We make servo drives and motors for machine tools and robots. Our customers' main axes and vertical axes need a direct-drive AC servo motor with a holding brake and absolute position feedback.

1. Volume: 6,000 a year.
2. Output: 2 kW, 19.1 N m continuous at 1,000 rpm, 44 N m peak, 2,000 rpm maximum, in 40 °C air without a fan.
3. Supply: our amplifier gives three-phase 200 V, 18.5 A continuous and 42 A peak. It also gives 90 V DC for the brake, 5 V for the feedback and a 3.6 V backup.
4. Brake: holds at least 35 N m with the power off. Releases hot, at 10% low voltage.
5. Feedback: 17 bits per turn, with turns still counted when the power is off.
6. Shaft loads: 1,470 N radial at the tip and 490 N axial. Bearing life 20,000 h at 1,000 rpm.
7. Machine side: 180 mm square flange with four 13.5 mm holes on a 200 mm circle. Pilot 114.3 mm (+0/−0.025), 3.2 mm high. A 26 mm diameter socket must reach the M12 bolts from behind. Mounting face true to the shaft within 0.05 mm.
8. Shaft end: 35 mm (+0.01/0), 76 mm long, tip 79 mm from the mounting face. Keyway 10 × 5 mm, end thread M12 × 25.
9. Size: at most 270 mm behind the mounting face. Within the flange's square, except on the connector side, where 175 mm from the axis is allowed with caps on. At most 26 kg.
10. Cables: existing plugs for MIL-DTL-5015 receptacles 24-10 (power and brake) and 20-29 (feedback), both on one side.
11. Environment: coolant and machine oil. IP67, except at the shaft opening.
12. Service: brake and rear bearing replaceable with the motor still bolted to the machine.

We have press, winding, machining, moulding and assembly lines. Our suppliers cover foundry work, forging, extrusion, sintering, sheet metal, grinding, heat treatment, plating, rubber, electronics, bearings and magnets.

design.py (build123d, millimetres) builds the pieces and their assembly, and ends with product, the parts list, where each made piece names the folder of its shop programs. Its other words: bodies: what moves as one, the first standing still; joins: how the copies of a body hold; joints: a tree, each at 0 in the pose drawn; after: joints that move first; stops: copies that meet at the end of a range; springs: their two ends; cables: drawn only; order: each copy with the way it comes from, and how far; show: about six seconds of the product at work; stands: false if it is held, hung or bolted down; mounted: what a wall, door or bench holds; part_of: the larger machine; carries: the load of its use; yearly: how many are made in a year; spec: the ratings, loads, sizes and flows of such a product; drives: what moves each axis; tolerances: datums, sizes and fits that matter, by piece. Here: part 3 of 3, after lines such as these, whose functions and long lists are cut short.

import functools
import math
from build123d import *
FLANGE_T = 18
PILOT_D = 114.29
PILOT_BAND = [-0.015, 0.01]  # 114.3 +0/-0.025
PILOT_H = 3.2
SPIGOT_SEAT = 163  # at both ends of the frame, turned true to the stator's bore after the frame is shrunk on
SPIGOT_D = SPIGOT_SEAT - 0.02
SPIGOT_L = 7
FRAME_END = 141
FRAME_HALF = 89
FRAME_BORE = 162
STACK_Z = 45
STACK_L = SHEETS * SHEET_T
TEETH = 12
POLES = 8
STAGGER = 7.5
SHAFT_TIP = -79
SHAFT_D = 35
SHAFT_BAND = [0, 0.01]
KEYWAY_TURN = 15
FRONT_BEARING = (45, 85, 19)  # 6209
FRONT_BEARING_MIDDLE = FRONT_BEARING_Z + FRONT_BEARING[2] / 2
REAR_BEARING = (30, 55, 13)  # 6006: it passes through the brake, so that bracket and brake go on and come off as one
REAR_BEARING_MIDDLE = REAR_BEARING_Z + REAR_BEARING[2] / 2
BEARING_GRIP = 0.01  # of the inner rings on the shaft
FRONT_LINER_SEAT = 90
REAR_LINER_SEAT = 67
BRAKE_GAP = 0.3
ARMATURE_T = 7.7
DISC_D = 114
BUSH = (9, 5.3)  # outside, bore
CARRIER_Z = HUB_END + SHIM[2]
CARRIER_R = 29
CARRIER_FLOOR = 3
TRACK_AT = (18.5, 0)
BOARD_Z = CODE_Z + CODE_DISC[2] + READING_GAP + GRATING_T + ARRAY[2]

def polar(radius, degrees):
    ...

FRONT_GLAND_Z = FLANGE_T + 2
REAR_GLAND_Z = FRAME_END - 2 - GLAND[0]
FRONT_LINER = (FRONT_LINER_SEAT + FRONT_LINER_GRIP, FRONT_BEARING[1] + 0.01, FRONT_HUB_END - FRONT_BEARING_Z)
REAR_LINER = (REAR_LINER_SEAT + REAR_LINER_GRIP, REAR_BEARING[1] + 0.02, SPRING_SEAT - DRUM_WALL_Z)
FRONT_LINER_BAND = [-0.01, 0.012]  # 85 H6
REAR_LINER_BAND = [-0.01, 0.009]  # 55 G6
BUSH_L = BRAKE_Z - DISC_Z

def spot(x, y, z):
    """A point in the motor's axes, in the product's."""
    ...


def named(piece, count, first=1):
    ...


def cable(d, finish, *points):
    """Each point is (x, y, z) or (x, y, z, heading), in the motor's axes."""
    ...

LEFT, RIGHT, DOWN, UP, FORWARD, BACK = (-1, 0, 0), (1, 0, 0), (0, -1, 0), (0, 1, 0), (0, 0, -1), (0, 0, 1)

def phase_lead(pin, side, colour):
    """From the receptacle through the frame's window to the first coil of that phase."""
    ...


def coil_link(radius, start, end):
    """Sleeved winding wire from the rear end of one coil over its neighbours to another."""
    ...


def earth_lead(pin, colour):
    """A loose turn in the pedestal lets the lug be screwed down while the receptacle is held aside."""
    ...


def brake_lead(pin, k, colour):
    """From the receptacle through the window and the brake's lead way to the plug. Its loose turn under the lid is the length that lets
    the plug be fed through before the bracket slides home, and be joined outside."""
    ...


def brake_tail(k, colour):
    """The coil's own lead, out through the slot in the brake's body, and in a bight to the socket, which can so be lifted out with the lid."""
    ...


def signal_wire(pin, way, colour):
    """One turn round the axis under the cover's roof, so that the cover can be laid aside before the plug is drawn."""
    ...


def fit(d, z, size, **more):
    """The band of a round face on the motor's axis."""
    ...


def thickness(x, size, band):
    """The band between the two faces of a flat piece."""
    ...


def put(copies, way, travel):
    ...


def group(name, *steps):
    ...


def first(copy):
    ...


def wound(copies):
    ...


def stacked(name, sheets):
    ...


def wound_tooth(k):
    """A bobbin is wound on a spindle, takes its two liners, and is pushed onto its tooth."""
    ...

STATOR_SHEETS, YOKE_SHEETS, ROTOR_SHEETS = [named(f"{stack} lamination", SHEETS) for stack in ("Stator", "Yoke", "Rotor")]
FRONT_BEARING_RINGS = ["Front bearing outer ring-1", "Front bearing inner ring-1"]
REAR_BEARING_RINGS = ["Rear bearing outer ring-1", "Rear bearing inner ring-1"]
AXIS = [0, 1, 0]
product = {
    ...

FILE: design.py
    # The amplifier stands in a cabinet; its emergency stop drops both the phases and the brake's supply.
    # 3 x 200 V, 18.5 A (42 A peak): power pins A, B, C, by 4 mm2 leads through the lead bush to phases U, V, W, each of four coils in series, in star.
    # Earth: power pin D, by a 4 mm2 lead to the lug on the frame's bare pad; the pedestal is screwed down on that pad, metal to metal.
    # 90 V DC, 0.45 A from the amplifier's brake relay: power pins E, F, by the plug under the lid to the brake coil.
    # 5 V, 0.15 A: encoder pins H, G; 3.6 V battery: T, S; serial data: C, D; screen: J; all by the harness plug to the board, which feeds the emitter.
    # The board's upper screw bonds J to the bare post of the carrier, and so to the frame.
    "cables": [
        phase_lead("A", -1, "red plastic"), phase_lead("B", 0, "white plastic"), phase_lead("C", 1, "blue plastic"),
        *[coil_link(radius, start + 90 * k, start + 90 * (k + 1)) for radius, start in ((54, 120), (57.2, 90), (60.4, 60)) for k in range(3)],
        coil_link(63.6, 330, 360), coil_link(63.6, 0, 30),  # star point
        earth_lead("D", "green plastic"),
        brake_lead("E", 1, "yellow plastic"), brake_lead("F", -1, "yellow plastic"), brake_tail(1, "yellow plastic"), brake_tail(-1, "yellow plastic"),
        *[signal_wire(pin, way + 1, f"{colour} plastic")
          for way, (pin, colour) in enumerate(zip("HGTSCDJ", ("red", "black", "orange", "white", "blue", "grey", "green")))],
        cable(0.3, "orange plastic", (TRACK_AT[0] + 3.1, 0, CARRIER_Z + CARRIER_FLOOR + 1, (1, 0, 0)), (CARRIER_R, 0, CARRIER_Z + CARRIER_FLOOR + 1.5),
              (CARRIER_R + 2, 0, BOARD_Z, BACK)),
    ],
    "order": [
        first("Frame-1"),
        put("Stator pin-1", UP, 15),
        group("stator", stacked("star", STATOR_SHEETS), first("@star"), *[step for k in range(TEETH) for step in wound_tooth(k)],
              stacked("yoke", YOKE_SHEETS), put("@yoke", FORWARD, 92)),
        put("@stator", BACK, 115),  # into the heated frame; once it is cold, its ends and seats are turned on a mandrel in the stator's bore
        # The receptacle comes with its leads on; they are joined to the coils from the open rear.
        put("Lead bush-1", UP, 12), put("Earth lug-1", UP, 10), put("Earth washer-1", UP, 10), put("Earth screw-1", UP, 15),
        put("Pedestal gasket-1", UP, 10), put("Pedestal-1", UP, 15), put("Power gasket-1", UP, 10), put("Power receptacle-1", UP, 18),
        put(named("Power screw seal", 4), UP, 22), put(named("Power screw", 4), UP, 45),
        group("rotor", first("Shaft-1"), put("Balance ring-1", BACK, 175), put("Core key-1", (*polar(1, 90 + KEYWAY_TURN), 0), 10),
              stacked("core", ROTOR_SHEETS), put("@core", BACK, 172),
              put("Balance ring-2", BACK, 95),
              *[put(f"Magnet-{k + 1}", (*polar(1, 90 + KEYWAY_TURN + k * 360 / POLES + STAGGER * (0.5 - k // POLES)), 0), 10) for k in range(2 * POLES)],
              wound(["Magnet wrap-1"]),
              put("Hub key-1", (*polar(1, 90 + KEYWAY_TURN), 0), 10), put("Brake hub-1", BACK, 85), put(REAR_BEARING_RINGS, BACK, 32),
              put("Bearing retainer-1", FORWARD, 115), put(FRONT_BEARING_RINGS, FORWARD, 110), put("Circlip-1", FORWARD, 92),
              group("flange", first("Front flange-1"), put("Front liner-1", BACK, 22), put("Frame O-ring-1", BACK, 12)), put("@flange", FORWARD, 110),
              put(named("Retainer screw seal", 4), FORWARD, 12), put(named("Retainer screw", 4), FORWARD, 40), put("Oil seal-1", FORWARD, 88)),
        put("@rotor", FORWARD, 200),
        put(named("Front bolt", 4), FORWARD, 42),
        group("bracket", first("Rear bracket-1"), put("Rear liner-1", FORWARD, 70), put("Wave spring-1", FORWARD, 70),
              # A splined mandrel in the body's bore centres the friction disc while the plate screws are tightened; the springs then keep it so.
              group("brake", first("Brake body-1"), put("Brake dowel-1", BACK, 10),
                    group("spool", first("Brake bobbin-1"), wound(["Brake coil-1"])), put("@spool", FORWARD, 20),
                    put(named("Brake spring", 6), FORWARD, 25), put("Armature-1", FORWARD, 10),
                    put(named("Spacer bush", 3), FORWARD, 15), put("Friction disc-1", FORWARD, 10), put("Fixed plate-1", FORWARD, 10),
                    put(named("Plate screw", 3), FORWARD, 30)),
              put("@brake", FORWARD, 56), put(named("Brake screw seal", 3), BACK, 25), put(named("Brake screw", 3), BACK, 25),
              put("Frame O-ring-2", FORWARD, 8), put("Cover O-ring-1", BACK, 14)),
        # The brake's plug is fed through the lead way first. Bearing and spigot centre the bracket; the shaft is turned until the spline enters.
        put("@bracket", BACK, 82),
        put(named("Spring washer", 4), BACK, 30),
        put(named("Rear bolt", 4), BACK, 65),
        put("Lid gasket-1", UP, 10),
        group("lid", first("Lid-1"), put("Socket clip-1", DOWN, 5), put("Brake socket-1", DOWN, 8), put("Brake plug-1", FORWARD, 8)),
        put("@lid", UP, 15), put(named("Small spring washer", 4, 5), UP, 10), put(named("Lid screw", 4), UP, 12),
        put("Encoder shim-1", BACK, 10),
        group("carrier", first("Encoder carrier-1"), put("Emitter-1", BACK, 15), put(named("Board dowel", 2), BACK, 8)),
        put("@carrier", BACK, 15),
        put(named("Carrier screw", 3), BACK, 20),
        group("disc", first("Disc hub-1"), put("Code disc-1", BACK, 8), put("Turn magnet-1", BACK, 8)),
        put("@disc", BACK, 18),
        put("Disc washer-1", BACK, 5), put("Disc screw-1", BACK, 20),
        group("board", first("Encoder board-1"), put("Photodiode array-1", FORWARD, 5), put("Board socket-1", BACK, 5),
              put(named("Turn sensor", 2), BACK, 5), put("Turn counter-1", BACK, 5), put("Fixed grating-1", FORWARD, 5)),
        put("@board", BACK, 12),
        put(named("Board screw", 3), BACK, 10),
        put("Harness plug-1", BACK, 8),
        group("cover", first("Encoder cover-1"), put("Encoder gasket-1", UP, 10), put("Encoder receptacle-1", UP, 18),
              put(named("Small spring washer", 4), UP, 22), put(named("Encoder screw", 4), UP, 22)),
        put("@cover", BACK, 40),
        put(named("Cover screw", 4), BACK, 45),
        put("Nameplate-1", UP, 5),
        put(["Power cap-1", "Encoder cap-1"], UP, 15),
    ],
    "show": [{"move": {"brake": BRAKE_GAP}, "seconds": 0.5}, {"move": {"shaft": 720}, "seconds": 2.5}, {"move": {"shaft": 180}, "seconds": 1.5},
             {"move": {"shaft": 360}, "seconds": 1}, {"move": {"brake": 0}, "seconds": 0.5}],
    "carries": [{"on": ["Shaft-1"], "newtons": 1470}],
    "tolerances": {
        "Frame": {"datums": [[0, FRAME_HALF - 2, FLANGE_T], [SPIGOT_SEAT / 2, 0, FRONT_GLAND_Z]],
                  "features": [{"at": [SPIGOT_SEAT / 2, 0, FRONT_GLAND_Z], "size": "H6"},
                               {"at": [SPIGOT_SEAT / 2, 0, REAR_GLAND_Z], "size": "H6", "position": 0.04},
                               fit(FRAME_BORE, STACK_Z + STACK_L / 2, "H7")]},
        "Front flange": {"features": [*[fit(SPIGOT_D, FLANGE_T + land, "js6") for land in (1, SPIGOT_L - 2)],
                                      fit(FRONT_LINER_SEAT, FRONT_BEARING_MIDDLE, "H7"), fit(PILOT_D, -PILOT_H / 2, PILOT_BAND, position=0.025)]},
        "Rear bracket": {"features": [*[fit(SPIGOT_D, FRAME_END - land, "js6") for land in (1, SPIGOT_L - 2)],
                                      fit(REAR_LINER_SEAT, REAR_BEARING_MIDDLE, "H7")]},
        **{name: {"features": [fit(outside, long / 2, "js7"), fit(bore, long / 2, band)]}
           for name, (outside, bore, long), band in (("Front liner", FRONT_LINER, FRONT_LINER_BAND), ("Rear liner", REAR_LINER, REAR_LINER_BAND))},
        "Shaft": {"features": [fit(SHAFT_D, SHAFT_TIP / 2, SHAFT_BAND), fit(FRONT_BEARING[0] + BEARING_GRIP, FRONT_BEARING_MIDDLE, "js5"),
                               fit(REAR_BEARING[0] + BEARING_GRIP, REAR_BEARING_MIDDLE, "js5")]},
        # With the friction disc, these two set the brake's gap
        "Spacer bush": thickness(sum(BUSH) / 4, BUSH_L, 0.03),
        "Armature": thickness(DISC_D / 2 - 5, ARMATURE_T, 0.02),
    },
    "stands": False,
    "mounted": ["Front flange-1"],
    "part_of": "machine tool or robot axis",
    "spec": {
        "grams": 23500,
        "volts": 200, "watts": 2000, "ip": 67,  # the brake has 90 V of its own, and the IP number leaves out the shaft's opening
        "mates": [["Front flange-1", "PCD 200"], ["Shaft-1", "M12"]],
        "loads": [{"on": "Shaft-1", "newtons": 1470, "way": [0, 0, -1], "at": spot(0, 0, SHAFT_TIP)},
                  {"on": "Shaft-1", "newtons": 490, "way": AXIS, "at": spot(0, 0, SHAFT_TIP)}, {"joint": "shaft", "newton_metres": 44}],
    },
}
